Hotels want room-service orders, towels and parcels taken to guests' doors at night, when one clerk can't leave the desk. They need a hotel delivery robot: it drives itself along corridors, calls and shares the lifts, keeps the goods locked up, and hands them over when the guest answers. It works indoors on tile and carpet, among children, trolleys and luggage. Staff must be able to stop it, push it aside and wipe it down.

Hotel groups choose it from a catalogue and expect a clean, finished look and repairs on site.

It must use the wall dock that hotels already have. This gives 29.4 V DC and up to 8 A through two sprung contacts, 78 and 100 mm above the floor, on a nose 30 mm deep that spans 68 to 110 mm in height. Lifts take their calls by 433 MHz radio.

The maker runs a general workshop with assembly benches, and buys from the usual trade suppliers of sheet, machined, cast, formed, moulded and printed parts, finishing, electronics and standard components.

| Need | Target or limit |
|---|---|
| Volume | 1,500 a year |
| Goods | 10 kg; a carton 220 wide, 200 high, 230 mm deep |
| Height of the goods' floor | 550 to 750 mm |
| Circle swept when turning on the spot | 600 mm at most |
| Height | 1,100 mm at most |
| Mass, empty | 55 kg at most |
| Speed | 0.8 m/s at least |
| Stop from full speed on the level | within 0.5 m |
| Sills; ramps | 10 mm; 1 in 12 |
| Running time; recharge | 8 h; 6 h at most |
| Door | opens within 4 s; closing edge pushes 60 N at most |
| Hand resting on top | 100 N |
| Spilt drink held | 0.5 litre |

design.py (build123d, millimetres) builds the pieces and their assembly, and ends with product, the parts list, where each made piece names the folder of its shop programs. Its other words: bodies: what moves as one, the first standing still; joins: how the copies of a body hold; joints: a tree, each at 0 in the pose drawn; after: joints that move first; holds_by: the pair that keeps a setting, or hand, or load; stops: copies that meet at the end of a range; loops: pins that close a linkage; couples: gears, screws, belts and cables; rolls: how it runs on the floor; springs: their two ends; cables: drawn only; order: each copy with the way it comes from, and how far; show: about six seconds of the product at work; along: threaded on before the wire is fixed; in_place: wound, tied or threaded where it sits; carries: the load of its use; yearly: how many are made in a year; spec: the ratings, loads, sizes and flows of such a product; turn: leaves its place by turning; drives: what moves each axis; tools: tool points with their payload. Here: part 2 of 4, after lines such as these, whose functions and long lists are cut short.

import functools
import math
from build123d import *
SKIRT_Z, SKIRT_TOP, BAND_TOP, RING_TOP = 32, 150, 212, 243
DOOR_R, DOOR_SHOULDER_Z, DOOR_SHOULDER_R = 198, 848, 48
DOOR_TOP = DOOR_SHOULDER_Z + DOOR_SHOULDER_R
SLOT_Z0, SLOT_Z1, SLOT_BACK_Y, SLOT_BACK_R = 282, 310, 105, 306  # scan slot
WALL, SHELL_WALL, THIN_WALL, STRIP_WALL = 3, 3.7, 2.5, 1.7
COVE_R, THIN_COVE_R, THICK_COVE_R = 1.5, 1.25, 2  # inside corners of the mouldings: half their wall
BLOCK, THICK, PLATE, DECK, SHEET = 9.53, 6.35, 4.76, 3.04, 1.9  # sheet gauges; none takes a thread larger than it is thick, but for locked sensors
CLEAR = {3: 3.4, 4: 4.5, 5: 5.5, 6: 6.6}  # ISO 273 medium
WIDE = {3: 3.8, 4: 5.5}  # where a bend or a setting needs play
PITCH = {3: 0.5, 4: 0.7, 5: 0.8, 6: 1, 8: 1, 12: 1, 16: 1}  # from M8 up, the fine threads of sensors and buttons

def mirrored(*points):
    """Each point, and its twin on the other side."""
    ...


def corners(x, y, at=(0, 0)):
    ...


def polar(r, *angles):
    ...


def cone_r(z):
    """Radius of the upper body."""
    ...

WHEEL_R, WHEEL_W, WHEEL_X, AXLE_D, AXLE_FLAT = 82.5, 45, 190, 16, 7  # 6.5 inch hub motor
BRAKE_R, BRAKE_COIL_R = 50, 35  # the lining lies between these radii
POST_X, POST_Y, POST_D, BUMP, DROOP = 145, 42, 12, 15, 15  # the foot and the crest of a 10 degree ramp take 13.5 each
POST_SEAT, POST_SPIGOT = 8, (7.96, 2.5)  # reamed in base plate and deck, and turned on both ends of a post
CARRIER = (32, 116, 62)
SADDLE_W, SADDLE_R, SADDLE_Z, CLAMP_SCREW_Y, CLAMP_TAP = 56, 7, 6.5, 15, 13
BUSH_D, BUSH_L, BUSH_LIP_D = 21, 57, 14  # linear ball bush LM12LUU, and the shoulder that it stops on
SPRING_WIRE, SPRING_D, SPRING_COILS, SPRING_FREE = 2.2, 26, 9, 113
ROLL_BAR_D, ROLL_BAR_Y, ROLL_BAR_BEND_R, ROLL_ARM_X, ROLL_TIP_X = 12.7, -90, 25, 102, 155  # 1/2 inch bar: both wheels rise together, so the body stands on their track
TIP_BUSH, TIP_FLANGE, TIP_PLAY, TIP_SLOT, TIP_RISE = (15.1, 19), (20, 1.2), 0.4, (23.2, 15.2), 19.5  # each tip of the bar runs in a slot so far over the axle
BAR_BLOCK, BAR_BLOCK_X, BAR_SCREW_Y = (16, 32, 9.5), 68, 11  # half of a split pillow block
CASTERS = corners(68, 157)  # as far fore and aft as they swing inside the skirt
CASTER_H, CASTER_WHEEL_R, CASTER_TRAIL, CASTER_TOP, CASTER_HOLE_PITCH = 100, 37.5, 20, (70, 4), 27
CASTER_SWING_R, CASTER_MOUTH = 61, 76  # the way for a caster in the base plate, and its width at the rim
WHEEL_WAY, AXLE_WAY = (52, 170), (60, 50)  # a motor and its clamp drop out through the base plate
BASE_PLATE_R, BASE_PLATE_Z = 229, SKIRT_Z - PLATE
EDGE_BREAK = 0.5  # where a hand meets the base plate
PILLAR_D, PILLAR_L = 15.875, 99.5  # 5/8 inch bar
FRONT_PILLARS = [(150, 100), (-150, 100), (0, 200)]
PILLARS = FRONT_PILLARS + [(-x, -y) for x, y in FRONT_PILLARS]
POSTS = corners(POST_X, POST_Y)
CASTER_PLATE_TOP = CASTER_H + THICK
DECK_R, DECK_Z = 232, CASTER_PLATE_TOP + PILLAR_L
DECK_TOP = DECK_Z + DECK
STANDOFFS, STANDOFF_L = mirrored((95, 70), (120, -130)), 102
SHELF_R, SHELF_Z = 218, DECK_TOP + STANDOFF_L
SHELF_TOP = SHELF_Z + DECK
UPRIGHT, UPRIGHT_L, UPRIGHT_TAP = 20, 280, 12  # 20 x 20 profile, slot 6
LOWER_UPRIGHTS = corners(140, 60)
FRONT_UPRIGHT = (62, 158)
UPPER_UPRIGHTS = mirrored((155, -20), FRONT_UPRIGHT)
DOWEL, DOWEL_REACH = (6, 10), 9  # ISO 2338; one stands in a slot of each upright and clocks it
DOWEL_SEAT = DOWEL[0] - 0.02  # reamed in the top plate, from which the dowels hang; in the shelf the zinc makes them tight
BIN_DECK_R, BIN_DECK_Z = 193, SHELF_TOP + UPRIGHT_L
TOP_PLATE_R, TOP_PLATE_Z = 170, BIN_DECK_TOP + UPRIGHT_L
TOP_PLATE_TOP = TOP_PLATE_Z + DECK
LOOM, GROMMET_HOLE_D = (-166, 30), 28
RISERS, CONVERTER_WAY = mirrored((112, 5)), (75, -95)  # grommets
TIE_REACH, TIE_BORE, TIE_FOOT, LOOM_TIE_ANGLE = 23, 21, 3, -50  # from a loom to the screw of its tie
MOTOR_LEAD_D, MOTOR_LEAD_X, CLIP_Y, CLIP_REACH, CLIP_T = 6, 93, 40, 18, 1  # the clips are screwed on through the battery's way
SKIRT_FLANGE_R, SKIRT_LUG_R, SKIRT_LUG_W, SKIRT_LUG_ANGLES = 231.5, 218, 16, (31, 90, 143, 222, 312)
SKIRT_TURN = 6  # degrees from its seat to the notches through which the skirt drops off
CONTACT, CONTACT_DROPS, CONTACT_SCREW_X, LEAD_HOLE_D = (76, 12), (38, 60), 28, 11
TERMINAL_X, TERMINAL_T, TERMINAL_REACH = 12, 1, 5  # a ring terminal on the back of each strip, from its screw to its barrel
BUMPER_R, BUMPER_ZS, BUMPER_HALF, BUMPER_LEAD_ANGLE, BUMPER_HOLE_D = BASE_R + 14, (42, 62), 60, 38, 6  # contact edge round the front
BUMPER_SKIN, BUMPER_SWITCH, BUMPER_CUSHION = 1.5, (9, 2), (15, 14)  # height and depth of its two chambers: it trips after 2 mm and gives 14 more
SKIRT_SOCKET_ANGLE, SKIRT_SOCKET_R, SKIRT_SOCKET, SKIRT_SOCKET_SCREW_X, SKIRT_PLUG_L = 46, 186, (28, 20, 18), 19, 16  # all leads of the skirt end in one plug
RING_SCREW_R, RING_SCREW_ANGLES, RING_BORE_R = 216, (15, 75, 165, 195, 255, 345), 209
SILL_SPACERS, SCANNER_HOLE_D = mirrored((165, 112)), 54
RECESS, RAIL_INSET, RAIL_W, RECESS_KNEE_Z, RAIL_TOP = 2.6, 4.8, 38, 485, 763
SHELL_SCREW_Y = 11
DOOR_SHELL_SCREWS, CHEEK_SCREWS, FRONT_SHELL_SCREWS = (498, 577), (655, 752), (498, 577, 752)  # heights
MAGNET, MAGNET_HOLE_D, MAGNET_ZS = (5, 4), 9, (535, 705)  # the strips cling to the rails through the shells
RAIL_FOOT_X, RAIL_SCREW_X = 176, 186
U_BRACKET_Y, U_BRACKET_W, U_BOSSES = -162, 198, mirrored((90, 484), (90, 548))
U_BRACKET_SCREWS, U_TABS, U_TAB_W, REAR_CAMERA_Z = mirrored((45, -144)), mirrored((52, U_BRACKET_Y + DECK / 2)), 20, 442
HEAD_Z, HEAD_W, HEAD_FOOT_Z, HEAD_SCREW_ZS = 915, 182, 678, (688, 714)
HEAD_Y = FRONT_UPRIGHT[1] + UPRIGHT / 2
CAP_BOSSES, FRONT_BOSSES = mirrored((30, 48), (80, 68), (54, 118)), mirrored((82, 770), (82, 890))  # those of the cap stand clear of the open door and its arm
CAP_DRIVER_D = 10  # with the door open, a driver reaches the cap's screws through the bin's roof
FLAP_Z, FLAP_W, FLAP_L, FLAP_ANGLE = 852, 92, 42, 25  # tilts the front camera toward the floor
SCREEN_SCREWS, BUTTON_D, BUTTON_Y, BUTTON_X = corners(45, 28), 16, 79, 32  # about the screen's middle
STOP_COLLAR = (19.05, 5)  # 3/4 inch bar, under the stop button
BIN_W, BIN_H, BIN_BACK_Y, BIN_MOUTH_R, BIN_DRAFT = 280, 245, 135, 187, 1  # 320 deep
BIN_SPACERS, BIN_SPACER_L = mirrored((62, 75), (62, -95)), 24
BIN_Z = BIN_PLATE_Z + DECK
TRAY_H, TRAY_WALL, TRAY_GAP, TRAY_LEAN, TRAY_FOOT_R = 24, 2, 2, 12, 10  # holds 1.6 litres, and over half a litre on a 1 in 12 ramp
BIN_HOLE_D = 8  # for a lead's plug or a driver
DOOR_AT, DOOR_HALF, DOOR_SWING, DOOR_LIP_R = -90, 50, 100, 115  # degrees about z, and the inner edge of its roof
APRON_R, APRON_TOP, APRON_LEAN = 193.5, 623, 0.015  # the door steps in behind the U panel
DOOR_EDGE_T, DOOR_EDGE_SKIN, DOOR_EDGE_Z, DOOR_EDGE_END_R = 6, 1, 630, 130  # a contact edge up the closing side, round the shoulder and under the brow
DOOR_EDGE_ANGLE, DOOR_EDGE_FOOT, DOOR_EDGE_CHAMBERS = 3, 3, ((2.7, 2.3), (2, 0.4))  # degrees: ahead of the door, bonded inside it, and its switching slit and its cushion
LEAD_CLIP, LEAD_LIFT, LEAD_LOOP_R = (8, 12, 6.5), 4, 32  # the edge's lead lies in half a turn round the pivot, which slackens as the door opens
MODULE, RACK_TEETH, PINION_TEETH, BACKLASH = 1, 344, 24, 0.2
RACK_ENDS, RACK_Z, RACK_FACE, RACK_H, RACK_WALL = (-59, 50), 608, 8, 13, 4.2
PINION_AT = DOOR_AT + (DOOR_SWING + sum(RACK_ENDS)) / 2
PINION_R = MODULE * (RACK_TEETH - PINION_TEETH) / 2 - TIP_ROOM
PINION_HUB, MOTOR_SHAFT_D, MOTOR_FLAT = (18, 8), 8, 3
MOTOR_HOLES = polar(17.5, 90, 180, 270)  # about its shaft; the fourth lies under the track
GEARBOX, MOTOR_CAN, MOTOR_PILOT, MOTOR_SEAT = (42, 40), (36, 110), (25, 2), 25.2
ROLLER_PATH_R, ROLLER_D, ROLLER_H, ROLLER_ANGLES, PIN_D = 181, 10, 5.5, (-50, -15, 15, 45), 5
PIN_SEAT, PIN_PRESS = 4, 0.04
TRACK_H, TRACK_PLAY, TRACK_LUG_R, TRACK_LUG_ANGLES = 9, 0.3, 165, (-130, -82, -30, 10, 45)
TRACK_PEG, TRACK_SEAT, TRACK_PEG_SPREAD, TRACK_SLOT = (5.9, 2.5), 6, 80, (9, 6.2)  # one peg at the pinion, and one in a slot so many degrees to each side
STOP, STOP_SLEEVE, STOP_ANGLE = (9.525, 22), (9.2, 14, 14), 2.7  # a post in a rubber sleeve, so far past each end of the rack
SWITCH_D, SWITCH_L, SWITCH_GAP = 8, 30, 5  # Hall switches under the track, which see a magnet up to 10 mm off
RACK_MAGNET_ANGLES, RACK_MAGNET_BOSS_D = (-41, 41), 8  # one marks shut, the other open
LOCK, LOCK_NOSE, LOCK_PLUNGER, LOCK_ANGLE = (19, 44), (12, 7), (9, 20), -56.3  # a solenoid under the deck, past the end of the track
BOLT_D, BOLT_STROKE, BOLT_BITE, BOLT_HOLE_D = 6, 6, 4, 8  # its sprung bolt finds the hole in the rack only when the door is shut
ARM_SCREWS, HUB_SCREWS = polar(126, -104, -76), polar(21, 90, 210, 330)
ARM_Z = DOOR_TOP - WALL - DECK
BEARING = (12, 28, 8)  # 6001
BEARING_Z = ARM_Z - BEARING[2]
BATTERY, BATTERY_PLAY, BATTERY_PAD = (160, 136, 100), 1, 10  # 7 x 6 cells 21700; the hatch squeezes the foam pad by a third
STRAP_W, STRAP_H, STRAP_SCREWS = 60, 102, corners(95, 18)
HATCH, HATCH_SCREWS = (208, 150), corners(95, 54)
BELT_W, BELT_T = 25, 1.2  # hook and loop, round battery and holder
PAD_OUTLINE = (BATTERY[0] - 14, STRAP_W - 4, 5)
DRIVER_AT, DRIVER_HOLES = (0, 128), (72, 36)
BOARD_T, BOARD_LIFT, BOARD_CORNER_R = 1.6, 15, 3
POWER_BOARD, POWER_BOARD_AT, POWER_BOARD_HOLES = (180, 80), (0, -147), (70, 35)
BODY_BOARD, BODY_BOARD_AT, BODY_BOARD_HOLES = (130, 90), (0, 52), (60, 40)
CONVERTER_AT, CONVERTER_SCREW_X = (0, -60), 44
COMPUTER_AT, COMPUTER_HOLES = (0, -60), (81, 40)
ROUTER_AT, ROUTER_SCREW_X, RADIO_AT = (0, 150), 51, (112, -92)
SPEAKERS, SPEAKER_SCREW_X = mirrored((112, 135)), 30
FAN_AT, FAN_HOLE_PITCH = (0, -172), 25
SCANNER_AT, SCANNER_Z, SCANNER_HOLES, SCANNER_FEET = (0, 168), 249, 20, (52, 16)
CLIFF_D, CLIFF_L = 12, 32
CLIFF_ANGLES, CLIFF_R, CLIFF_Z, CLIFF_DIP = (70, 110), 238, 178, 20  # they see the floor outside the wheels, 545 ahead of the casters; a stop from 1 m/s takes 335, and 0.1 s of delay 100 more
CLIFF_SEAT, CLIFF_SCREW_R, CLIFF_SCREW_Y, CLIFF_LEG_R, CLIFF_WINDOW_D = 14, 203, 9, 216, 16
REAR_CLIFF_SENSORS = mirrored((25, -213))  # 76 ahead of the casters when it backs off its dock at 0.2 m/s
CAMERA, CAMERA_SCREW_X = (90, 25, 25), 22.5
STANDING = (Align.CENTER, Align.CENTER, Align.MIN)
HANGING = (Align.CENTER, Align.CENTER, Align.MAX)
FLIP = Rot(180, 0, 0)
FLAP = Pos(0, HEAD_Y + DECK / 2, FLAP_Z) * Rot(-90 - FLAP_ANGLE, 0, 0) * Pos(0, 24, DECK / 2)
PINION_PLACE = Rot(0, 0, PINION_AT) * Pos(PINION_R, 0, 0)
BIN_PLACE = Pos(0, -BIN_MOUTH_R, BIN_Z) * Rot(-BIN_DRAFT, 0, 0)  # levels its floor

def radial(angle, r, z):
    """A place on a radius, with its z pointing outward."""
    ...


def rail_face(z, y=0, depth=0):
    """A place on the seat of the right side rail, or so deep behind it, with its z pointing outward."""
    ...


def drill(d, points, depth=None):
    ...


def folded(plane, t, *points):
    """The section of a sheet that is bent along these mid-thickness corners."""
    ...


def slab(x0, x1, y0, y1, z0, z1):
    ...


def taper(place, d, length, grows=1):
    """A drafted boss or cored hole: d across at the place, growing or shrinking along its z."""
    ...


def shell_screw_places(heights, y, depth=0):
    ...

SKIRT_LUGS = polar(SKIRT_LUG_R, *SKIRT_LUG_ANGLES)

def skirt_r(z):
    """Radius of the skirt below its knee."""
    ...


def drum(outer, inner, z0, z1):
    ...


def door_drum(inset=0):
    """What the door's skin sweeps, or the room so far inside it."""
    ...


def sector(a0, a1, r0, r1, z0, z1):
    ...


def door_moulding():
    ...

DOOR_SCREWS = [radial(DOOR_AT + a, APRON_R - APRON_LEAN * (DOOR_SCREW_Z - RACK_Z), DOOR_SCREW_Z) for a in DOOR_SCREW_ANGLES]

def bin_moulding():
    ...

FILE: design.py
BIN_SCREWS = [BIN_PLACE.inverse() * Pos(x, y, BIN_Z + WALL) for x, y in BIN_SPACERS]
BIN_DRIVER_HOLES = [place * Pos(0, 0, BIN_H + WALL) for place in BIN_SCREWS]
CAP_DRIVER_HOLES = [BIN_PLACE.inverse() * Pos(x, y, BIN_Z + BIN_H + 2 * WALL) for x, y in CAP_BOSSES]


def make_bin():
    with BuildPart() as tub:
        add(bin_moulding())
        drill(CLEAR[4] + 0.5, BIN_SCREWS, 5)
        drill(BIN_HOLE_D, BIN_DRIVER_HOLES, 15)
        drill(CAP_DRIVER_D, CAP_DRIVER_HOLES, 15)
    return tub.part


@functools.cache
def tray_body(inset=0):
    """The drip tray, or the room so far inside it: it follows the bin's walls and mouth."""
    back = BIN_BACK_Y - TRAY_GAP - inset
    side = [(BIN_W / 2 - TRAY_GAP - inset - math.tan(math.radians(BIN_DRAFT)) * (y + BIN_MOUTH_R - 65), y) for y in (-BIN_MOUTH_R, back)]
    with BuildPart() as body:
        with BuildSketch(Plane.XY.offset(TRAY_H)) as rim:
            Circle(BIN_MOUTH_R - inset)
            with Locations((0, 100)):
                Rectangle(400, 300)
            Polygon(*side, *[(-x, y) for x, y in side[::-1]], align=None, mode=Mode.INTERSECT)
            fillet(rim.vertices().filter_by(lambda v: v.Y < 0), 24 - inset)
            fillet(rim.vertices().filter_by(lambda v: v.Y > 0), 56 - inset)
        extrude(amount=inset - TRAY_H)
        draft(body.faces().filter_by(lambda f: abs(f.normal_at().Z) < 0.1), Plane.XY.offset(TRAY_H), -TRAY_LEAN)
        fillet(body.edges().group_by(Axis.Z)[0], TRAY_FOOT_R - inset)
    return body.part


def tray_blisters(inset=0):
    """Over the heads of the bin's screws, which keep the tray from sliding."""
    return [Solid.make_cone(4.6 + inset, 4.2 + inset, 2.6 + inset, Plane((x, y, 0))) for x, y in BIN_SPACERS]


@functools.cache
def make_drip_tray():
    with BuildPart() as tray:
        add(tray_body())
        add(tray_body(TRAY_WALL), mode=Mode.SUBTRACT)
        add(tray_blisters(TRAY_WALL))
        add(tray_blisters(), mode=Mode.SUBTRACT)
    return tray.part


# ================================================================ frame
def holes(d, points):
    with Locations(*points):
        Circle(d / 2, mode=Mode.SUBTRACT)


def base_plate_blank():
    with BuildPart() as plate:
        with BuildSketch() as outline:
            Circle(BASE_PLATE_R)
            with Locations(*mirrored((WHEEL_X + WHEEL_WAY[0] / 2, 0))):
                RectangleRounded(2 * WHEEL_WAY[0], WHEEL_WAY[1], 12, mode=Mode.SUBTRACT)
            holes(2 * CASTER_SWING_R, CASTERS)
            with Locations(*[Pos(x, y) * Rot(0, 0, math.degrees(math.atan2(y, x))) for x, y in CASTERS]):
                Rectangle(2 * CASTER_SWING_R, CASTER_MOUTH, align=(Align.MIN, Align.CENTER), mode=Mode.SUBTRACT)
            fillet(outline.vertices().filter_by(lambda v: math.hypot(v.X, v.Y) > BASE_PLATE_R - 1), 3)
            with Locations(*mirrored((POST_X + 5, 0))):
                RectangleRounded(*AXLE_WAY, 6, mode=Mode.SUBTRACT)
            RectangleRounded(*[side + 2 * BATTERY_PLAY + 0.6 for side in BATTERY[:2]], 3, mode=Mode.SUBTRACT)
            for angle in SKIRT_LUG_ANGLES:
                with Locations(*polar(SKIRT_LUG_R + 10, angle + SKIRT_TURN)):
                    SlotCenterToCenter(20, SKIRT_LUG_W + 3, rotation=angle + SKIRT_TURN, mode=Mode.SUBTRACT)
            RectangleRounded(BELT_W + 5, BATTERY[1] + 10, 2, mode=Mode.SUBTRACT)
            holes(POST_SEAT, POSTS)
            holes(CLEAR[6], PILLARS)
            holes(WIDE[4], SKIRT_LUGS)
            holes(4, STRAP_SCREWS + HATCH_SCREWS)
            holes(CLIFF_D, REAR_CLIFF_SENSORS)
        extrude(amount=PLATE)
    return plate.part


def make_base_plate():
    with BuildPart() as plate:
        add(base_plate_blank())
        for end in (0, -1):  # the rim and the battery's way, on both faces
            chamfer(plate.faces().sort_by(Axis.Z)[end].edges().filter_by(lambda e: not e.is_closed), EDGE_BREAK)
    return plate.part


def make_battery_hatch():
    with BuildPart() as hatch:
        with BuildSketch():
            RectangleRounded(*HATCH, 14)
            holes(CLEAR[4], HATCH_SCREWS)
        extrude(amount=DECK)
    return hatch.part


CASTER_SCREWS = [spot for caster in CASTERS for spot in corners(CASTER_HOLE_PITCH, CASTER_HOLE_PITCH, caster)]
DRIVER_SCREWS = corners(*DRIVER_HOLES, DRIVER_AT)
POWER_BOARD_SCREWS = corners(*POWER_BOARD_HOLES, POWER_BOARD_AT)
BAR_SCREWS = corners(BAR_BLOCK_X, BAR_SCREW_Y, (0, ROLL_BAR_Y))
CLIFF_SCREWS = [tuple((Rot(0, 0, angle) * Pos(CLIFF_SCREW_R, y)).position)[:2] for angle in CLIFF_ANGLES for y in (CLIFF_SCREW_Y, -CLIFF_SCREW_Y)]
SOCKET_PLACE = Rot(0, 0, SKIRT_SOCKET_ANGLE - 90) * Pos(0, SKIRT_SOCKET_R, CASTER_PLATE_TOP)
SOCKET_SCREWS = [tuple((SOCKET_PLACE * Pos(x, y)).position)[:2] for x, y in mirrored((SKIRT_SOCKET_SCREW_X, 0))]
BODY_BOARD_SCREWS = corners(*BODY_BOARD_HOLES, BODY_BOARD_AT)


def make_caster_plate():
    """The same at both ends: it takes wheel driver, cliff sensors and the skirt's socket in front, and power board and roll bar behind."""
    half = [(78, 74), (92, 86), (163, 86), (163, 112), (108, 196), (14, 214)]
    with BuildPart() as plate:
        with BuildSketch() as outline:
            Polygon(*half, *[(-x, y) for x, y in half[::-1]], align=None)
            fillet(outline.vertices(), 10)
            with Locations((0, 138)):  # air way
                RectangleRounded(56, 84, 14, mode=Mode.SUBTRACT)
            holes(CLEAR[6], FRONT_PILLARS)
            holes(5, [(x, y) for x, y in CASTER_SCREWS if y > 0])
            holes(4, DRIVER_SCREWS + [(-x, -y) for x, y in BAR_SCREWS])
            holes(3, CLIFF_SCREWS + SOCKET_SCREWS + [(-x, -y) for x, y in POWER_BOARD_SCREWS])
        extrude(amount=THICK)
    return plate.part


CLIFF_EYE = Pos(CLIFF_R, 0, CLIFF_Z) * Rot(0, CLIFF_DIP - 90, 0)  # the face of a front cliff sensor, with z along its barrel


def make_cliff_bracket():
    """A foot, an upright leg, and a leaning web that aims a sensor at the floor ahead."""
    foot, seat, lean = CASTER_PLATE_TOP + DECK / 2, CLIFF_EYE * Pos(0, 0, CLIFF_SEAT - DECK / 2), math.tan(math.radians(CLIFF_DIP))
    r, _, z = seat.position
    with BuildPart() as bracket:
        extrude(folded(Plane.XZ, DECK, (CLIFF_SCREW_R - 6, foot), (CLIFF_LEG_R, foot), (CLIFF_LEG_R, z - (r - CLIFF_LEG_R) / lean), (r + 12 * lean, z + 12)), amount=CLIFF_SCREW_Y + 6, both=True)
        drill(CLEAR[3], [(CLIFF_SCREW_R, y, foot) for y in (CLIFF_SCREW_Y, -CLIFF_SCREW_Y)], DECK)
        drill(CLIFF_D, [seat], DECK)
    return bracket.part


SCANNER_SCREWS = corners(*SCANNER_FEET, SCANNER_AT)
CONVERTER_SCREWS = mirrored((CONVERTER_SCREW_X, CONVERTER_AT[1]))
CLIP_SCREWS = mirrored((MOTOR_LEAD_X - CLIP_REACH, CLIP_Y))
RISER_TIE_SCREWS = mirrored((RISERS[0][0] + TIE_REACH, RISERS[0][1]))
LOOM_TIE_SCREWS = [(LOOM[0] + x, LOOM[1] + y) for x, y in polar(TIE_REACH, LOOM_TIE_ANGLE)]


def make_chassis_deck():
    with BuildPart() as plate:
        with BuildSketch():
            Circle(DECK_R)
            holes(POST_SEAT, POSTS)
            holes(CLEAR[6], PILLARS + STANDOFFS)
            holes(CLEAR[4], SILL_SPACERS)
            holes(3, polar(RING_SCREW_R, *RING_SCREW_ANGLES) + SCANNER_SCREWS + CONVERTER_SCREWS + CLIP_SCREWS + RISER_TIE_SCREWS)
            holes(GROMMET_HOLE_D, RISERS + [CONVERTER_WAY])
            with Locations((0, 15), (0, 86), (0, -148)):  # air ways
                SlotOverall(120, 56, mode=Mode.SUBTRACT)
            holes(70, mirrored((106, 150)))
            holes(56, mirrored((95, -48)))
            with Locations(*mirrored((WHEEL_X - 10, 0))):  # for a look at the tyres
                RectangleRounded(WHEEL_W - 5, 140, 12, mode=Mode.SUBTRACT)
        extrude(amount=DECK)
    return plate.part


RAIL_SCREWS = corners(RAIL_SCREW_X, 10)
COMPUTER_SCREWS = corners(*COMPUTER_HOLES, COMPUTER_AT)
ROUTER_SCREWS = mirrored((ROUTER_SCREW_X, ROUTER_AT[1]))
SPEAKER_SCREWS = [(x + side * SPEAKER_SCREW_X, y) for x, y in SPEAKERS for side in (1, -1)]
FAN_SCREWS = corners(FAN_HOLE_PITCH, FAN_HOLE_PITCH, FAN_AT)
LOWER_DOWELS, UPPER_DOWELS = ([(x, y - DOWEL_REACH) for x, y in uprights] for uprights in (LOWER_UPRIGHTS, UPPER_UPRIGHTS))


def make_shelf():
    """Carries the computers, and roofs the scan slot, through which the speakers sound."""
    with BuildPart() as plate:
        with BuildSketch():
            Circle(SHELF_R)
            holes(CLEAR[6], STANDOFFS)
            holes(CLEAR[5], LOWER_UPRIGHTS)
            holes(DOWEL[0], LOWER_DOWELS)
            holes(3, RAIL_SCREWS + COMPUTER_SCREWS + FAN_SCREWS + BODY_BOARD_SCREWS + ROUTER_SCREWS + SPEAKER_SCREWS + RISER_TIE_SCREWS)
            holes(10, SILL_SPACERS)  # for the driver
            with Locations(*U_TABS):
                Rectangle(U_TAB_W + 1, DECK + 0.6, mode=Mode.SUBTRACT)
            holes(GROMMET_HOLE_D, RISERS)
            holes(56, [FAN_AT])
            with Locations(COMPUTER_AT):  # air way under the computer
                RectangleRounded(126, 96, 12, mode=Mode.SUBTRACT)
            with Locations(BODY_BOARD_AT):
                RectangleRounded(96, 64, 12, mode=Mode.SUBTRACT)
            with Locations(*SPEAKERS):
                for step, length in ((-2, 24), (-1, 38), (0, 42), (1, 38), (2, 24)):
                    with Locations((0, 8.5 * step)):
                        SlotOverall(length, 4.5, mode=Mode.SUBTRACT)
        extrude(amount=DECK)
    return plate.part


MOTOR_SCREWS = [tuple((PINION_PLACE * Pos(x, y)).position)[:2] for x, y in MOTOR_HOLES]
TRACK_SCREWS = polar(TRACK_LUG_R, *TRACK_LUG_ANGLES)
END_SWITCHES = polar(ROLLER_PATH_R, DOOR_AT + RACK_MAGNET_ANGLES[0], DOOR_AT + RACK_MAGNET_ANGLES[1] + DOOR_SWING)
SWITCH_Z = RACK_Z - MAGNET[1] - SWITCH_GAP
LOCK_AT = polar(ROLLER_PATH_R, DOOR_AT + LOCK_ANGLE)[0]
DOOR_STOPS = polar(ROLLER_PATH_R, DOOR_AT + RACK_ENDS[0] - STOP_ANGLE, DOOR_AT + DOOR_SWING + RACK_ENDS[1] + STOP_ANGLE)
EAR_SCREW_Z = DOOR_SHELL_SCREWS[1]


def rail_line(z, layer):
    """x of the middle of the rail (layer 0), or of the deck's ear behind it (layer 1)."""
    return cone_r(z) - RAIL_INSET - (layer + 0.5) * DECK


def make_bin_deck():
    """A closed roof over the computers."""
    middle, foot = BIN_DECK_Z + DECK / 2, EAR_SCREW_Z - 10
    ear = [(rail_line(foot, 1), foot), (rail_line(middle, 1), middle)]
    with BuildPart() as deck:
        extrude(folded(Plane.XZ, DECK, *ear, *[(-x, z) for x, z in ear[::-1]]), amount=RAIL_W / 2, both=True)
        with BuildSketch(Plane.XY.offset(BIN_DECK_Z)):
            Circle(BIN_DECK_R)
            with PolarLocations(ROLLER_PATH_R, 2, PINION_AT - TRACK_PEG_SPREAD, 4 * TRACK_PEG_SPREAD):
                SlotOverall(*TRACK_SLOT, rotation=90, mode=Mode.SUBTRACT)
        extrude(amount=DECK)
        for d, points in ((CLEAR[5], LOWER_UPRIGHTS + UPPER_UPRIGHTS), (CLEAR[4], BIN_SPACERS + DOOR_STOPS), (WIDE[4], MOTOR_SCREWS), (3, TRACK_SCREWS + U_BRACKET_SCREWS + LOOM_TIE_SCREWS),
                          (SWITCH_D, END_SWITCHES), (LOCK_NOSE[0], [LOCK_AT]), (GROMMET_HOLE_D, [LOOM]), (MOTOR_SEAT, polar(PINION_R, PINION_AT)), (TRACK_SEAT, polar(ROLLER_PATH_R, PINION_AT))):
            drill(d, [(x, y, middle) for x, y in points], DECK)
        drill(3, [place for y in (SHELL_SCREW_Y, -SHELL_SCREW_Y) for place in shell_screw_places([EAR_SCREW_Z], y, 1.5 * DECK)], DECK)
    return deck.part


def make_side_rail():
    middle, top = SHELF_TOP + DECK / 2, RAIL_TOP
    with BuildPart() as rail:
        extrude(folded(Plane.XZ, DECK, (RAIL_FOOT_X, middle), (rail_line(middle, 0), middle), (rail_line(top, 0), top)), amount=RAIL_W / 2, both=True)
        drill(WIDE[3], [(x, y, middle) for x, y in RAIL_SCREWS if x > 0], DECK)
        for z in {*DOOR_SHELL_SCREWS, *CHEEK_SCREWS}:
            drill(CLEAR[4] if z == EAR_SCREW_Z else 3, [rail_face(z, y, DECK / 2) for y in (SHELL_SCREW_Y, -SHELL_SCREW_Y)], DECK)
    return rail.part


def make_top_plate():
    with BuildPart() as plate:
        with BuildSketch():
            Circle(TOP_PLATE_R)
            RectangleRounded(2 * FRONT_UPRIGHT[0] + UPRIGHT + 4, HEAD_Y - 0.5, 3, align=(Align.CENTER, Align.MIN))
            with Locations((0, HEAD_Y)):  # the front camera passes here
                RectangleRounded(FLAP_W + 8, 56, 5, mode=Mode.SUBTRACT)
            holes(CLEAR[5], UPPER_UPRIGHTS + [(0, 0)])
            holes(DOWEL_SEAT, UPPER_DOWELS)
            holes(3, LOOM_TIE_SCREWS)
            holes(30, [LOOM])
            holes(CAP_DRIVER_D + 2, CAP_BOSSES)  # for the driver
            holes(70, polar(92, 0, 90, 180, 270))
        extrude(amount=DECK)
    return plate.part


def make_bin_plate():
    with BuildPart() as plate:
        with BuildSketch():
            with Locations((0, -18)):
                RectangleRounded(246, 266, 56)
            holes(CLEAR[4], BIN_SPACERS)
        extrude(amount=DECK)
    return plate.part


def make_battery_holder():
    top, leg, lip = STRAP_H + SHEET / 2, *[side / 2 + BATTERY_PLAY + SHEET / 2 for side in BATTERY[:2]]
    hat = [(STRAP_SCREWS[0][0] + 9, SHEET / 2), (leg, SHEET / 2), (leg, top)]
    with BuildPart() as holder:
        extrude(folded(Plane.XZ, SHEET, *hat, *[(-x, z) for x, z in hat[::-1]]), amount=STRAP_W / 2, both=True)
        extrude(folded(Plane.YZ, SHEET, (lip, top - 22), (lip, top), (-lip, top), (-lip, top - 22)), amount=20, both=True)
        drill(WIDE[4], STRAP_SCREWS, 3)
    return holder.part


def make_battery_pad():
    with BuildPart() as pad:
        with BuildSketch():
            RectangleRounded(*PAD_OUTLINE)
        extrude(amount=BATTERY_PAD)
    return pad.part


def make_scanner_bracket():
    top = SCANNER_Z - DECK_TOP - SHEET / 2
    hat = [(SCANNER_FEET[0] + 8, SHEET / 2), (36, SHEET / 2), (36, top)]
    with BuildPart() as bracket:
        extrude(folded(Plane.XZ, SHEET, *hat, *[(-x, z) for x, z in hat[::-1]]), amount=26, both=True)
        drill(WIDE[3], corners(*SCANNER_FEET), 3)
        drill(CLEAR[3], [(x, y, top) for x, y in corners(SCANNER_HOLES, SCANNER_HOLES)], 3)
    return bracket.part


def on_web(y, points, way):
    """Places at (x, z) on an upright plane, with their z along +y or -y."""
    return [Pos(x, y, z) * Rot(-90 * way, 0, 0) for x, z in points]

def make_u_bracket():
    """Hangs under the bin deck with two tabs in the shelf, and carries the U panel and the rear camera."""
    web, top = U_BRACKET_Y + DECK / 2, BIN_DECK_Z - DECK / 2
    with BuildPart() as bracket:
        extrude(folded(Plane.YZ, DECK, (web, SHELF_TOP + 22), (web, top), (U_BRACKET_SCREWS[0][1] + 9, top)), amount=U_BRACKET_W / 2, both=True)
        with Locations(*[(x, y, SHELF_Z - 2) for x, y in U_TABS]):
            Box(U_TAB_W, DECK, 30, align=STANDING)
        drill(WIDE[3], [(x, y, top) for x, y in U_BRACKET_SCREWS], 3)
        drill(CLEAR[4], on_web(web, U_BOSSES, 1), 3)
        drill(CLEAR[3], on_web(web, mirrored((CAMERA_SCREW_X, REAR_CAMERA_Z)), 1), 3)
        drill(16, on_web(web, [(0, REAR_CAMERA_Z)], 1), 3)
    return bracket.part


HEAD_SCREWS = mirrored(*[(FRONT_UPRIGHT[0], z) for z in HEAD_SCREW_ZS])


def make_head_bracket():
    """Carries the cap, the front window and, on a flap, the front camera. Its flange is screwed down on the door's pivot."""
    web, top = HEAD_Y + DECK / 2, HEAD_Z + DECK / 2
    tip = polar(FLAP_L, -90 - FLAP_ANGLE)[0]
    with BuildPart() as bracket:
        extrude(folded(Plane.YZ, DECK, (web, HEAD_FOOT_Z), (web, top), (-16, top)), amount=HEAD_W / 2, both=True)
        add(slab(-FLAP_W / 2 - 3.5, FLAP_W / 2 + 3.5, web - 3, web + 3, FLAP_Z - 62, FLAP_Z + 4), mode=Mode.SUBTRACT)
        extrude(folded(Plane.YZ, DECK, (web, FLAP_Z + 8), (web, FLAP_Z), (web + tip[0], FLAP_Z + tip[1])), amount=FLAP_W / 2, both=True)
        drill(CLEAR[4], [(x, y, top) for x, y in CAP_BOSSES] + on_web(web, FRONT_BOSSES + HEAD_SCREWS, 1), 3)
        drill(CLEAR[3], [FLAP * Pos(x, 0) for x in (CAMERA_SCREW_X, -CAMERA_SCREW_X)], 4)
        drill(16, [FLAP], 4)
        drill(CLEAR[6], [(0, 0, top)], 3)
        drill(70, [(0, 95, top)], 3)
    return bracket.part


def make_charging_contact():
    with BuildPart() as contact:
        with BuildSketch():
            SlotOverall(*CONTACT)
            holes(3, mirrored((CONTACT_SCREW_X, 0)) + [(TERMINAL_X, 0)])
        extrude(amount=DECK)
    return contact.part


def upright_section():
    slot = [(3.1, 10.5), (3.1, 8.2), (5.5, 8.2), (5.5, 6.6), (2.8, 3.9)]
    with BuildSketch() as section:
        RectangleRounded(UPRIGHT, UPRIGHT, 1.5)
        with PolarLocations(0, 4):
            Polygon(*[(-x, y) for x, y in slot], *slot[::-1], align=None, mode=Mode.SUBTRACT)
        Circle((5 - PITCH[5]) / 2, mode=Mode.SUBTRACT)
    return section.sketch


def make_upright():
    with BuildPart() as upright:
        extrude(upright_section(), amount=UPRIGHT_L)
        drill(5, [(0, 0, 0), (0, 0, UPRIGHT_L)], UPRIGHT_TAP)
    return upright.part


# ================================================================ turned pieces
def turned(*outline):
    """A piece turned from an outline in (radius, z)."""
    with BuildPart() as piece:
        with BuildSketch(Plane.XZ):
            Polygon(*outline, align=None)
        revolve()
    return piece.part


MOUTH = 0.3  # chamfer at the mouth of a hole


def rod(d, length, thread=0, tapped=0, bore=0, edge=0.5):
    """A chamfered rod: bored or tapped through, or tapped so deep at both ends."""
    with BuildPart() as piece:
        Cylinder(d / 2, length, align=STANDING)
        chamfer(piece.edges().filter_by(GeomType.CIRCLE), edge)
        if hole := bore or thread:
            with Locations(FLIP, (0, 0, length)):
                CounterSinkHole(hole / 2, hole / 2 + MOUTH, tapped or length, counter_sink_angle=90)
        if tapped:
            drill(thread - PITCH[thread], [(0, 0, 0), (0, 0, length)], tapped + 3 * PITCH[thread])
    return piece.part


RODS = {
    "pillar": dict(d=PILLAR_D, length=PILLAR_L, thread=6, tapped=19),
    "pillar_spacer": dict(d=PILLAR_D, length=CASTER_H - SKIRT_Z, bore=CLEAR[6]),
    "scan_standoff": dict(d=PILLAR_D, length=STANDOFF_L, thread=6, tapped=15),
    "sill_spacer": dict(d=9.525, length=SLOT_Z0 - WALL - DECK_TOP, thread=4, tapped=11),
    "bin_spacer": dict(d=12.7, length=BIN_SPACER_L, thread=4),
    "door_stop": dict(d=STOP[0], length=STOP[1], thread=4),
    "pivot_cap": dict(d=PILLAR_D, length=HEAD_Z - ARM_Z, thread=5),
    "stop_collar": dict(d=STOP_COLLAR[0], length=STOP_COLLAR[1], bore=BUTTON_D + 0.1, edge=0.3),
    "roller": dict(d=ROLLER_D, length=ROLLER_H, bore=PIN_D + 0.1, edge=0.4),
}


def make_pillar():
    return rod(**RODS["pillar"])


def make_pillar_spacer():
    return rod(**RODS["pillar_spacer"])


def make_scan_standoff():
    return rod(**RODS["scan_standoff"])


POST_L, POST_R, POST_TAP = DECK_Z - SKIRT_Z, (POST_D - 0.02) / 2, 15
POST_END = [(POST_SPIGOT[0] / 2 - 0.4, POST_SPIGOT[1]), (POST_SPIGOT[0] / 2, POST_SPIGOT[1] - 0.4), (POST_SPIGOT[0] / 2, 0), (POST_R - 0.5, 0), (POST_R, -0.5)]  # from the shoulder


def make_guide_post():
    ends = (-POST_SPIGOT[1], POST_L + POST_SPIGOT[1])
    with BuildPart() as post:
        add(turned((0, ends[0]), *[(r, -z) for r, z in POST_END], *[(r, POST_L + z) for r, z in POST_END[::-1]], (0, ends[1])))
        with Locations(Pos(0, 0, ends[0]) * FLIP, (0, 0, ends[1])):
            CounterSinkHole(2.5, 2.5 + MOUTH, POST_TAP, counter_sink_angle=90)
            Hole((5 - PITCH[5]) / 2, POST_TAP + 3 * PITCH[5])
    return post.part


def make_sill_spacer():
    return rod(**RODS["sill_spacer"])


def make_bin_spacer():
    return rod(**RODS["bin_spacer"])


def make_door_stop():
    return rod(**RODS["door_stop"])


def make_pivot_cap():
    return rod(**RODS["pivot_cap"])


def make_stop_collar():
    return rod(**RODS["stop_collar"])


def make_roller():
    return rod(**RODS["roller"])


PIVOT_COLLAR = BEARING_Z - TOP_PLATE_TOP
PIVOT_OUTLINE = [(8.5, 0), (8.5, PIVOT_COLLAR), (BEARING[0] / 2, PIVOT_COLLAR), (BEARING[0] / 2, PIVOT_COLLAR + 7.2), (BEARING[0] / 2 - 0.5, PIVOT_COLLAR + 7.7)]
PIN_OUTLINE = [(3.9, -ROLLER_H - 1.5), (3.9, -ROLLER_H - 0.3), (PIN_D / 2, -ROLLER_H - 0.3), (PIN_D / 2, 0), ((PIN_SEAT + PIN_PRESS) / 2, 0), ((PIN_SEAT + PIN_PRESS) / 2, 6.5), (1.6, 7)]
HUB_D, HUB_SPIGOT, HUB_LIP_D, HUB_SEAT = 50, (34, 2.5), 24, BEARING[1] - 0.02  # the seat is 28 N7


def make_door_pivot():
    return turned((CLEAR[5] / 2, 0), *PIVOT_OUTLINE, (CLEAR[5] / 2, PIVOT_OUTLINE[-1][1]))


def make_roller_pin():
    return turned((0, PIN_OUTLINE[0][1]), *PIN_OUTLINE, (0, PIN_OUTLINE[-1][1]))


def make_door_hub():
    seat, width = HUB_SEAT, BEARING[2]
    top = width + HUB_SPIGOT[1]
    with BuildPart() as hub:
        add(turned((seat / 2 + 0.5, 0), (HUB_D / 2, 0), (HUB_D / 2, width), (HUB_SPIGOT[0] / 2, width), (HUB_SPIGOT[0] / 2, top - 0.5), (HUB_SPIGOT[0] / 2 - 0.5, top),
                   (HUB_LIP_D / 2, top), (HUB_LIP_D / 2, width), (seat / 2, width), (seat / 2, 0.5)))
        drill(3, HUB_SCREWS)
    return hub.part


# ================================================================ suspension
def make_wheel_carrier():
    """Rolls on the two posts, saddle down; the motor's axle is clamped into it from below."""
    width, length, height = CARRIER
    with BuildPart() as carrier:
        with BuildSketch(Plane.YZ):
            Rectangle(length, height)
            with Locations((0, SADDLE_Z + height / 2)):
                RectangleRounded(SADDLE_W, height, SADDLE_R, mode=Mode.SUBTRACT)
            with Locations((0, AXLE_D / 2)):
                SlotCenterToCenter(AXLE_D, AXLE_D, rotation=90, mode=Mode.SUBTRACT)
            with Locations((0, -TIP_RISE)):
                SlotOverall(*TIP_SLOT, mode=Mode.SUBTRACT)
        extrude(amount=width / 2, both=True)
        bores = [(0, y, height / 2) for y in (POST_Y, -POST_Y)]
        drill(BUSH_LIP_D, bores)
        with Locations(*bores):
            CounterSinkHole(BUSH_D / 2, BUSH_D / 2 + 0.5, BUSH_L, counter_sink_angle=90)
        saddle = [(0, y, SADDLE_Z) for y in (CLAMP_SCREW_Y, -CLAMP_SCREW_Y)]
        drill(5, saddle, CLAMP_TAP)
        drill(5 - PITCH[5], saddle, CLAMP_TAP + 3)
    return carrier.part


def make_axle_clamp():
    with BuildPart() as clamp:
        with BuildSketch():
            RectangleRounded(CARRIER[0] - 2, 2 * CLAMP_SCREW_Y + 15, 3)
            holes(CLEAR[5], [(0, CLAMP_SCREW_Y), (0, -CLAMP_SCREW_Y)])
        extrude(amount=BLOCK)
    return clamp.part


CARRIER_FOOT, CARRIER_TOP = WHEEL_R - CARRIER[2] / 2, WHEEL_R + CARRIER[2] / 2
SPRING_L = DECK_Z - CARRIER_TOP
BUFFERS = {"droop": (22, CARRIER_FOOT - DROOP - SKIRT_Z), "bump": (19, SPRING_L - BUMP)}
ROLL_BAR_Z, TIP_Z = CASTER_PLATE_TOP + BAR_BLOCK[2], WHEEL_R + TIP_RISE
ROLL_ARM = math.hypot(ROLL_BAR_Y, ROLL_BAR_Z - TIP_Z)


def arm_angle(rise):
    """Of the roll bar's arms, with the wheels so far above their place."""
    return math.degrees(math.asin((TIP_Z + rise - ROLL_BAR_Z) / ROLL_ARM))


def make_spring():
    return drum(SPRING_D / 2, SPRING_D / 2 - SPRING_WIRE, 0, SPRING_L)


def make_buffer(kind):
    d, length = BUFFERS[kind]
    return drum(d / 2, POST_D / 2 - 0.2, 0, length)


def make_bush():
    r = BUSH_D / 2 - 0.015
    with BuildPart() as bush:
        add(drum(r, POST_D / 2 + 0.005, 0, BUSH_L))
        chamfer(bush.edges().filter_by(GeomType.CIRCLE), 0.4)
        add([drum(r, r - 0.5, z, z + 1.3) for z in (5.5, BUSH_L - 6.8)], mode=Mode.SUBTRACT)
    return bush.part


def make_roll_bar():
    """It turns about x; both arms point along y, and their tips outward."""
    half = [(ROLL_ARM_X, 0), (ROLL_ARM_X, ROLL_ARM), (ROLL_TIP_X, ROLL_ARM)]
    with BuildPart() as bar:
        with BuildLine():
            FilletPolyline(*[(-x, y) for x, y in half[::-1]], *half, radius=ROLL_BAR_BEND_R)
        with BuildSketch(Plane((-ROLL_TIP_X, ROLL_ARM, 0), z_dir=(1, 0, 0))):
            Circle(ROLL_BAR_D / 2)
        sweep()
        chamfer(bar.faces().filter_by(GeomType.PLANE).edges(), 0.5)
    return bar.part


def make_tip_bush():
    (d, length), (flange, t), bore = TIP_BUSH, TIP_FLANGE, ROLL_BAR_D - 0.05
    return turned((bore / 2, -t), (flange / 2, -t), (flange / 2, 0), (d / 2, 0), (d / 2, length - 0.8), (d / 2 - 0.4, length), (bore / 2, length))


def make_bar_block():
    """One half, standing on its parting face."""
    with BuildPart() as block:
        with BuildSketch():
            RectangleRounded(*BAR_BLOCK[:2], 2)
            holes(CLEAR[4], [(0, BAR_SCREW_Y), (0, -BAR_SCREW_Y)])
        extrude(amount=BAR_BLOCK[2])
        drill(ROLL_BAR_D + 0.1, [Rot(0, 90, 0)])
    return block.part


# ================================================================ door drive
PRESSURE_ANGLE = math.radians(20)


def half_angle(teeth, r, width):
    """Half the angle of an involute tooth at radius r, if it is so wide on the pitch circle."""
    pitch_r = MODULE * teeth / 2
    roll = math.acos(min(pitch_r * math.cos(PRESSURE_ANGLE) / r, 1))
    return math.degrees(width / 2 / pitch_r + math.tan(PRESSURE_ANGLE) - PRESSURE_ANGLE - math.tan(roll) + roll)


@functools.cache
def rack_moulding():
    pitch_r, step = MODULE * RACK_TEETH / 2, 360 / RACK_TEETH
    tip, root, outer, floor = pitch_r - MODULE, pitch_r + 1.25 * MODULE, APRON_R - WALL, 3
    first, last = (DOOR_AT + end for end in RACK_ENDS)
    gap = math.pi * MODULE / 2 + BACKLASH
    gaps = [a for k in range(-RACK_TEETH // 2, RACK_TEETH // 2) if first + step < (a := PINION_AT + k * step) < last - step]
    flank = [(r, half_angle(RACK_TEETH, r, gap)) for r in (tip - 0.3, root)]
    with BuildPart() as rack:
        with BuildSketch(Plane.XZ.rotated((0, 0, first))) as section:
            Polygon((tip, 0), (outer, 0), (outer - APRON_LEAN * RACK_H, RACK_H), (outer - RACK_WALL + 0.1, RACK_H), (outer - RACK_WALL - 0.1, floor),
                    (root + 2.5, floor), (root + 2.3, RACK_FACE), (tip, RACK_FACE), align=None)
            fillet(section.vertices().group_by(Axis.Y)[1], THICK_COVE_R)
        revolve(revolution_arc=last - first)
        add(taper(Rot(0, 0, DOOR_AT + LOCK_ANGLE - 90) * Pos(0, ROLLER_PATH_R), BOLT_HOLE_D, RACK_FACE), mode=Mode.SUBTRACT)
        with BuildSketch():
            with PolarLocations(0, len(gaps), gaps[0], step * len(gaps)):
                Polygon(*[polar(r, -a)[0] for r, a in flank], *[polar(r, a)[0] for r, a in flank[::-1]], align=None)
        extrude(amount=RACK_FACE, mode=Mode.SUBTRACT)
        for x, y in ROLLERS:
            add(taper(Pos(x, y, RACK_FACE) * FLIP, 7.6, RACK_FACE - 1))
        drill(PIN_SEAT - 0.5, ROLLERS)
        for x, y in RACK_MAGNETS:
            add(taper(Pos(x, y, -MAGNET[1]), RACK_MAGNET_BOSS_D, MAGNET[1]))
            add(taper(Pos(x, y) * FLIP, MAGNET[0] + 0.1, MAGNET[1]), mode=Mode.SUBTRACT)
    return rack.part


ROLLERS = polar(ROLLER_PATH_R, *[DOOR_AT + a for a in ROLLER_ANGLES])
RACK_MAGNETS = polar(ROLLER_PATH_R, *[DOOR_AT + a for a in RACK_MAGNET_ANGLES])
RACK_INSERTS = [place * Pos(0, 0, -WALL) for place in DOOR_SCREWS]


def make_door_rack():
    with BuildPart() as rack:
        add(rack_moulding())
        drill(PIN_SEAT, ROLLERS)
        drill(4, [Pos(0, 0, -RACK_Z) * place for place in RACK_INSERTS], 5)
    return rack.part


PINION_FACE, PINION_Z, SET_SCREW_Z = RACK_FACE + 2, RACK_Z - 1 - PINION_HUB[1], 4


def make_pinion():
    pitch_r, width = MODULE * PINION_TEETH / 2, math.pi * MODULE / 2 - BACKLASH
    tip, root, base = pitch_r + MODULE, pitch_r - 1.25 * MODULE, pitch_r * math.cos(PRESSURE_ANGLE)
    flank = [(r, half_angle(PINION_TEETH, r, width)) for r in (base, pitch_r, tip)]
    with BuildPart() as pinion:
        Cylinder(PINION_HUB[0] / 2, PINION_HUB[1], align=STANDING)
        with BuildSketch(Plane.XY.offset(PINION_HUB[1])):
            with BuildLine():
                for k in range(PINION_TEETH):
                    at, pitch = k * 360 / PINION_TEETH, 360 / PINION_TEETH
                    for side in (-1, 1):
                        Line(*polar(root, at + side * (flank[0][1] + 0.6)), *polar(base, at + side * flank[0][1]))
                        ThreePointArc(*[polar(r, at + side * a)[0] for r, a in flank])
                    ThreePointArc(*polar(tip, at - flank[2][1], at, at + flank[2][1]))
                    ThreePointArc(*polar(root, at + flank[0][1] + 0.6, at + pitch / 2, at + pitch - flank[0][1] - 0.6))
            make_face()
        extrude(amount=PINION_FACE)
        drill(MOTOR_SHAFT_D, [(0, 0, 0)])
        drill(3, [radial(180, PINION_HUB[0] / 2, SET_SCREW_Z)], 6)
    return pinion.part


TRACK_ENDS = (DOOR_AT + ROLLER_ANGLES[0] - 4, DOOR_AT + DOOR_SWING + ROLLER_ANGLES[-1] + 4)


@functools.cache
def make_door_track():
    inner, outer = (ROLLER_PATH_R + side * (ROLLER_D + TRACK_PLAY) / 2 for side in (-1, 1))
    with BuildPart() as track:
        with BuildSketch(Plane.XZ.rotated((0, 0, TRACK_ENDS[0]))) as section:
            Polygon((inner - 2.7, 0), (outer + 2.7, 0), (outer + 2.5, TRACK_H), (outer + 0.06, TRACK_H), (outer, THIN_WALL), (inner, THIN_WALL), (inner - 0.06, TRACK_H), (inner - 2.5, TRACK_H), align=None)
            fillet(section.vertices().group_by(Axis.Y)[1], THIN_COVE_R)
        revolve(revolution_arc=TRACK_ENDS[1] - TRACK_ENDS[0])
        with BuildSketch():
            for angle in TRACK_LUG_ANGLES:
                with Locations(*polar(TRACK_LUG_R + 7, angle)):
                    SlotCenterToCenter(14, 13, rotation=angle)
            Circle(inner - 1, mode=Mode.INTERSECT)
            holes(CLEAR[4], TRACK_SCREWS)
        extrude(amount=THIN_WALL)
        drill(SWITCH_D + 1, END_SWITCHES)
        with PolarLocations(ROLLER_PATH_R, 3, PINION_AT - TRACK_PEG_SPREAD, 3 * TRACK_PEG_SPREAD):
            Cylinder(TRACK_PEG[0] / 2, TRACK_PEG[1], align=HANGING)
        chamfer(track.edges().group_by(Axis.Z)[0], 0.5)
    return track.part


def make_door_arm():
    x, y = max(ARM_SCREWS)
    with BuildPart() as arm:
        with BuildSketch() as outline:
            Polygon((-x - 9, y - 8), (x + 9, y - 8), (28, 28), (-28, 28), align=None)
            fillet(outline.vertices().group_by(Axis.Y)[0], 7)
            fillet(outline.vertices().group_by(Axis.Y)[-1], 18)
            holes(HUB_SPIGOT[0] + 0.3, [(0, 0)])
            holes(CLEAR[3], HUB_SCREWS)
            holes(3, ARM_SCREWS)
            holes(40, [(0, -80)])
        extrude(amount=DECK)
    return arm.part


# ================================================================ boards
def bare_board(size, pitch):
    with BuildPart() as board:
        with BuildSketch():
            RectangleRounded(*size, BOARD_CORNER_R)
            holes(3.2, corners(*pitch))
        extrude(amount=BOARD_T)
    return board.part


def make_power_board():
    return bare_board(POWER_BOARD, POWER_BOARD_HOLES)


def make_body_board():
    return bare_board(BODY_BOARD, BODY_BOARD_HOLES)


# ================================================================ bought units
AXLE_SHOULDER = WHEEL_X - POST_X - CARRIER[0] / 2
AXLE_END = AXLE_SHOULDER + CARRIER[0] + 4
HUB_BEARINGS = (-22, 9)  # where the two 6003 begin, along the axle
OUTBOARD = Rot(0, 90, 0)  # the hub motor is drawn along z, which points outboard


def make_hub_stator():
    """The hollow axle with its flat, and the wound 27-slot core."""
    with BuildPart() as stator:
        add(turned((4, -AXLE_END), (AXLE_D / 2, -AXLE_END), (AXLE_D / 2, -AXLE_SHOULDER), (8.5, -AXLE_SHOULDER), (8.5, -12), (11, -12), (11, -3), (36, -3), (36, -12), (58.5, -12), (58.5, 12),
                   (36, 12), (36, 3), (11, 3), (11, 9), (8.5, 9), (8.5, 19), (0, 19), (0, 0), (4, 0)))
        with PolarLocations(50, 27):
            Box(20, 4, 30, mode=Mode.SUBTRACT)
        add(slab(AXLE_FLAT, 12, -10, 10, -AXLE_END, -AXLE_SHOULDER), mode=Mode.SUBTRACT)
    return stator.part


def make_hub_rotor():
    """The rim with its two covers and the ring of 30 magnets."""
    with BuildPart() as rotor:
        add(turned((0, 22.5), (66, 22.5), (66, -22.5), (17.5, -22.5), (17.5, -12), (21, -12), (21, -19.5), (62, -19.5), (62, 19.5), (21, 19.5), (21, 9), (17.5, 9), (17.5, 20), (0, 20)))
        with PolarLocations(60.7, 30):
            Box(3.2, 11, 24)
    return rotor.part


def make_hub_encoder():
    return drum(32, 11, 3, 4.6)


def make_hub_brake():
    """Coil, springs and armature plate."""
    return turned((11, -3), (11, -11.5), (22, -11.5), (22, -16.8), (BRAKE_R, -16.8), (BRAKE_R, -13.8), (BRAKE_COIL_R, -13.8), (BRAKE_COIL_R, -3))


def make_brake_disc():
    """The lining on the inboard cover, as it stands when released."""
    return drum(BRAKE_R, BRAKE_COIL_R, -19.5, -17)


def make_hub_bearing():
    return drum(17.5, 8.53, 0, 10)


def make_tyre():
    with BuildPart() as tyre:
        with BuildSketch(Plane.XZ) as section:
            Polygon((66, -WHEEL_W / 2), (WHEEL_R, -WHEEL_W / 2), (WHEEL_R, WHEEL_W / 2), (66, WHEEL_W / 2), align=None)
            fillet(section.vertices().group_by(Axis.X)[-1], 10)
            with Locations((WHEEL_R, 6), (WHEEL_R, -6)):
                Rectangle(4, 2.5, mode=Mode.SUBTRACT)
        revolve()
    return tyre.part


def make_caster_top():
    side, t = CASTER_TOP
    with BuildPart() as top:
        with BuildSketch(Plane.XY.offset(CASTER_H)):
            RectangleRounded(side, side, 8)
            holes(CLEAR[5], corners(CASTER_HOLE_PITCH, CASTER_HOLE_PITCH))
        extrude(amount=-t)
        add(turned(*[(r, CASTER_H - drop) for r, drop in ((0, t), (0, 18), (10, 18), (10, 15), (6, 15), (6, 8), (24, 8), (24, t))]))
    return top.part


def make_caster_fork():
    with BuildPart() as fork:
        with BuildSketch(Plane.YZ):
            Polygon((18, CASTER_H - 12), (-16, CASTER_H - 12), (CASTER_TRAIL - 8, CASTER_WHEEL_R - 2), (CASTER_TRAIL + 8, CASTER_WHEEL_R), align=None)
            with Locations((CASTER_TRAIL, CASTER_WHEEL_R)):
                Circle(9)
        extrude(amount=15.5, both=True)
        add(slab(-13, 13, -40, 40, 0, CASTER_H), mode=Mode.SUBTRACT)
        add(drum(24, 6.05, CASTER_H - 14.95, CASTER_H - 8.05))
        with Locations((0, CASTER_TRAIL, CASTER_WHEEL_R)):
            Cylinder(4, 36, rotation=(0, 90, 0))
    return fork.part


def make_caster_wheel():
    with BuildPart() as wheel:
        Cylinder(CASTER_WHEEL_R, 24)
        fillet(wheel.edges().filter_by(GeomType.CIRCLE), 6)
        Cylinder(8, 25.8)
        drill(8.1, [(0, 0, 0)])
    return wheel.part


def cased(size, flange=None, fixing=(), d=CLEAR[3], sockets=()):
    """An electronic unit: a case on a flange with its fixing holes, and sockets (x, y, width, depth) on top."""
    with BuildPart() as unit:
        with BuildSketch():
            RectangleRounded(*size[:2], 3)
        extrude(amount=size[2])
        if flange:
            with BuildSketch():
                RectangleRounded(*flange, 3)
                holes(d, fixing)
            extrude(amount=2)
        for x, y, width, depth in sockets:
            with Locations((x, y, size[2])):
                Box(width, depth, SOCKET_H, align=STANDING)
    return unit.part


SOCKET_H = 6
DRIVER, COMPUTER, CONVERTER, ROUTER, RADIO = (130, 96, 31), (146, 120, 48), (74, 74, 32), (88, 60, 24), (34, 46, 16)
DRIVER_SOCKETS = {name: (-48 + 32 * k, -36) for k, name in enumerate(("left", "supply", "CAN", "right"))} | {"safety": (-32, -14), "battery": (32, -14)}
COMPUTER_SOCKETS = {name: (-63 + 14 * k, 50) for k, name in enumerate(("left speaker", "supply", "screen", "front camera", "rear camera", "router", "body", "scanner", "radio", "right speaker"))}
CONVERTER_SOCKETS, BATTERY_SOCKETS = {"in": (22, -26), "out": (-22, -26)}, {"power": (-55, -52), "CAN": (55, -52)}


def make_wheel_driver():
    return cased(DRIVER, (154, DRIVER[1]), corners(*DRIVER_HOLES), CLEAR[4], sockets=[(x, y, 24, 12) for x, y in DRIVER_SOCKETS.values()])


def make_computer():
    with BuildPart() as computer:
        add(cased(COMPUTER, (172, 100), corners(*COMPUTER_HOLES), sockets=[(x, y, 11, 14) for x, y in COMPUTER_SOCKETS.values()]))
        with Locations((0, -12, COMPUTER[2])), GridLocations(10, 0, 13, 1):
            Box(6, 96, 10, align=HANGING, mode=Mode.SUBTRACT)
    return computer.part


def make_converter():
    return cased(CONVERTER, (98, 24), mirrored((CONVERTER_SCREW_X, 0)), sockets=[(x, y, 14, 10) for x, y in CONVERTER_SOCKETS.values()])


def make_router():
    with BuildPart() as router:
        add(cased(ROUTER, (112, 20), mirrored((ROUTER_SCREW_X, 0)), sockets=[(0, -20, 16, 14)]))
        with Locations(*mirrored((34, 18, ROUTER[2]))):
            Cone(5, 4, 110, align=STANDING)
    return router.part


def make_lift_radio():
    with BuildPart() as radio:
        add(cased(RADIO, sockets=[(0, 14, 12, 8)]))
        with Locations((0, -14, RADIO[2])):
            Cone(4, 3, 80, align=STANDING)
    return radio.part


def make_battery():
    with BuildPart() as battery:
        add(cased(BATTERY, sockets=[(x, y, 18, 10) for x, y in BATTERY_SOCKETS.values()]))
        Box(BELT_W + 2, BATTERY[1], BELT_T, align=STANDING, mode=Mode.SUBTRACT)
    return battery.part


def make_battery_belt():
    """Under the pack and over its holder; it opens underneath, and its ends draw the pack out."""
    pack, lip, top = BATTERY[1] / 2, BATTERY[1] / 2 + BATTERY_PLAY + SHEET, PLATE + STRAP_H + SHEET
    half = [(pack, BELT_T), (lip, top - 24), (lip, top)]
    with BuildPart() as belt:
        with BuildSketch(Plane.YZ):
            inside = Polygon(*half, *[(-y, z) for y, z in half[::-1]], align=None)
            offset(amount=BELT_T)
            add(inside, mode=Mode.SUBTRACT)
        extrude(amount=BELT_W / 2, both=True)
    return belt.part


def plug_nose(play=0):
    """What the skirt's plug pushes into its socket: a trapezium, so that it goes in one way only."""
    with BuildPart() as nose:
        with BuildSketch(Plane.XZ), Locations((0, SKIRT_SOCKET[2] / 2)):
            Trapezoid(24 + 2 * play, 12 + 2 * play, 80)
        extrude(amount=-SKIRT_SOCKET[1] / 2)
    return nose.part


def make_skirt_socket():
    """It opens toward +y."""
    height = SKIRT_SOCKET[2]
    with BuildPart() as socket:
        add(cased(SKIRT_SOCKET, (2 * SKIRT_SOCKET_SCREW_X + 8, 12), mirrored((SKIRT_SOCKET_SCREW_X, 0))))
        add(plug_nose(0.1), mode=Mode.SUBTRACT)
        with BuildSketch(Plane.YZ):  # barb for the latch
            Polygon((2, height), (5, height), (2, height + 0.8), align=None)
        extrude(amount=2.5, both=True)
    return socket.part


def make_skirt_plug():
    width, depth, height = SKIRT_SOCKET
    with BuildPart() as plug:
        add(plug_nose())
        add(slab(-width / 2, width / 2, depth / 2, depth / 2 + SKIRT_PLUG_L, 1, height + 2.2))
        with BuildSketch(Plane.YZ):  # latch
            Polygon(*[(y, height + z) for y, z in ((0, 0.2), (2, 0.2), (2, 1), (depth / 2, 1), (depth / 2, 2.2), (-2, 2.2))], align=None)
        extrude(amount=2.5, both=True)
    return plug.part


def make_bumper():
    """A rubber edge: two contact strips meet in the slit behind its nose, and the chamber behind that takes the overtravel."""
    middle, slit = sum(BUMPER_ZS) / 2, BUMPER_SWITCH[1]
    with BuildPart() as bumper:
        with BuildSketch(Plane.XZ.rotated((0, 0, 90 - BUMPER_HALF))) as section:
            Polygon(*[(BUMPER_R, z) for z in BUMPER_ZS], *[(skirt_r(z), z) for z in BUMPER_ZS[::-1]], align=None)
            fillet(section.vertices().group_by(Axis.X)[-1], 6)
            with Locations((BUMPER_R - BUMPER_SKIN - slit / 2, middle)):
                SlotOverall(*BUMPER_SWITCH, rotation=90, mode=Mode.SUBTRACT)
            with Locations((BUMPER_R - 2 * BUMPER_SKIN - slit - BUMPER_CUSHION[1] / 2, middle)):
                RectangleRounded(*BUMPER_CUSHION, 4, rotation=90, mode=Mode.SUBTRACT)
        revolve(revolution_arc=2 * BUMPER_HALF)
    return bumper.part


def make_door_edge():
    """A rubber edge like the bumper, with a foot on the inside of the door."""
    edge, span = DOOR_AT - DOOR_HALF, (DOOR_EDGE_END_R, DOOR_R + 5, DOOR_EDGE_Z, DOOR_TOP + 5)
    with BuildPart() as strip:
        add(door_drum() & sector(edge - DOOR_EDGE_ANGLE, edge + DOOR_EDGE_FOOT, *span))
        add([door_drum(DOOR_EDGE_T), door_moulding()], mode=Mode.SUBTRACT)
        for far, near in DOOR_EDGE_CHAMBERS:
            with BuildPart(mode=Mode.SUBTRACT):
                add(door_drum(DOOR_EDGE_SKIN) & sector(edge - far, edge - near, *span))
                add(door_drum(DOOR_EDGE_T - DOOR_EDGE_SKIN), mode=Mode.SUBTRACT)
    return strip.part


def make_lead_clip():
    """For a 3 mm lead along x."""
    length, width, height = LEAD_CLIP
    with BuildPart() as clip:
        with BuildSketch(Plane.YZ):
            Rectangle(width, 1.5, align=(Align.CENTER, Align.MIN))
            Rectangle(width / 2, height, align=(Align.CENTER, Align.MIN))
            with Locations((0, LEAD_LIFT)):
                Circle(1.5, mode=Mode.SUBTRACT)
                Rectangle(2, height, align=(Align.CENTER, Align.MIN), mode=Mode.SUBTRACT)
        extrude(amount=length / 2, both=True)
    return clip.part


def make_speaker():
    with BuildPart() as speaker:
        with BuildSketch():
            SlotOverall(2 * SPEAKER_SCREW_X + 10, 14)
            Circle(25)
            holes(CLEAR[3], mirrored((SPEAKER_SCREW_X, 0)))
        extrude(amount=2)
        add(turned((0, 2), (24, 2), (15, 12), (15, 22), (0, 22)))
        add(slab(-6, 6, -22, -14, 6, 14))
        Cone(22, 6, 7, align=STANDING, mode=Mode.SUBTRACT)
    return speaker.part


def make_fan():
    with BuildPart() as fan:
        with BuildSketch():
            RectangleRounded(60, 60, 4)
            holes(57, [(0, 0)])
            holes(3.5, corners(FAN_HOLE_PITCH, FAN_HOLE_PITCH))
            Circle(13)
            with PolarLocations(20.5, 7):
                Rectangle(18, 2.5, rotation=20)
        extrude(amount=15)
    return fan.part


def make_scanner():
    with BuildPart() as scanner:
        add(cased((60, 60, 26)))
        add(turned((0, 26), (25, 26), (25, 36), (23, 56), (20, 60), (0, 60)))
        add(slab(-7, 7, -30 - SOCKET_H, -30, 8, 18))
        drill(3, corners(SCANNER_HOLES, SCANNER_HOLES), 6)
    return scanner.part
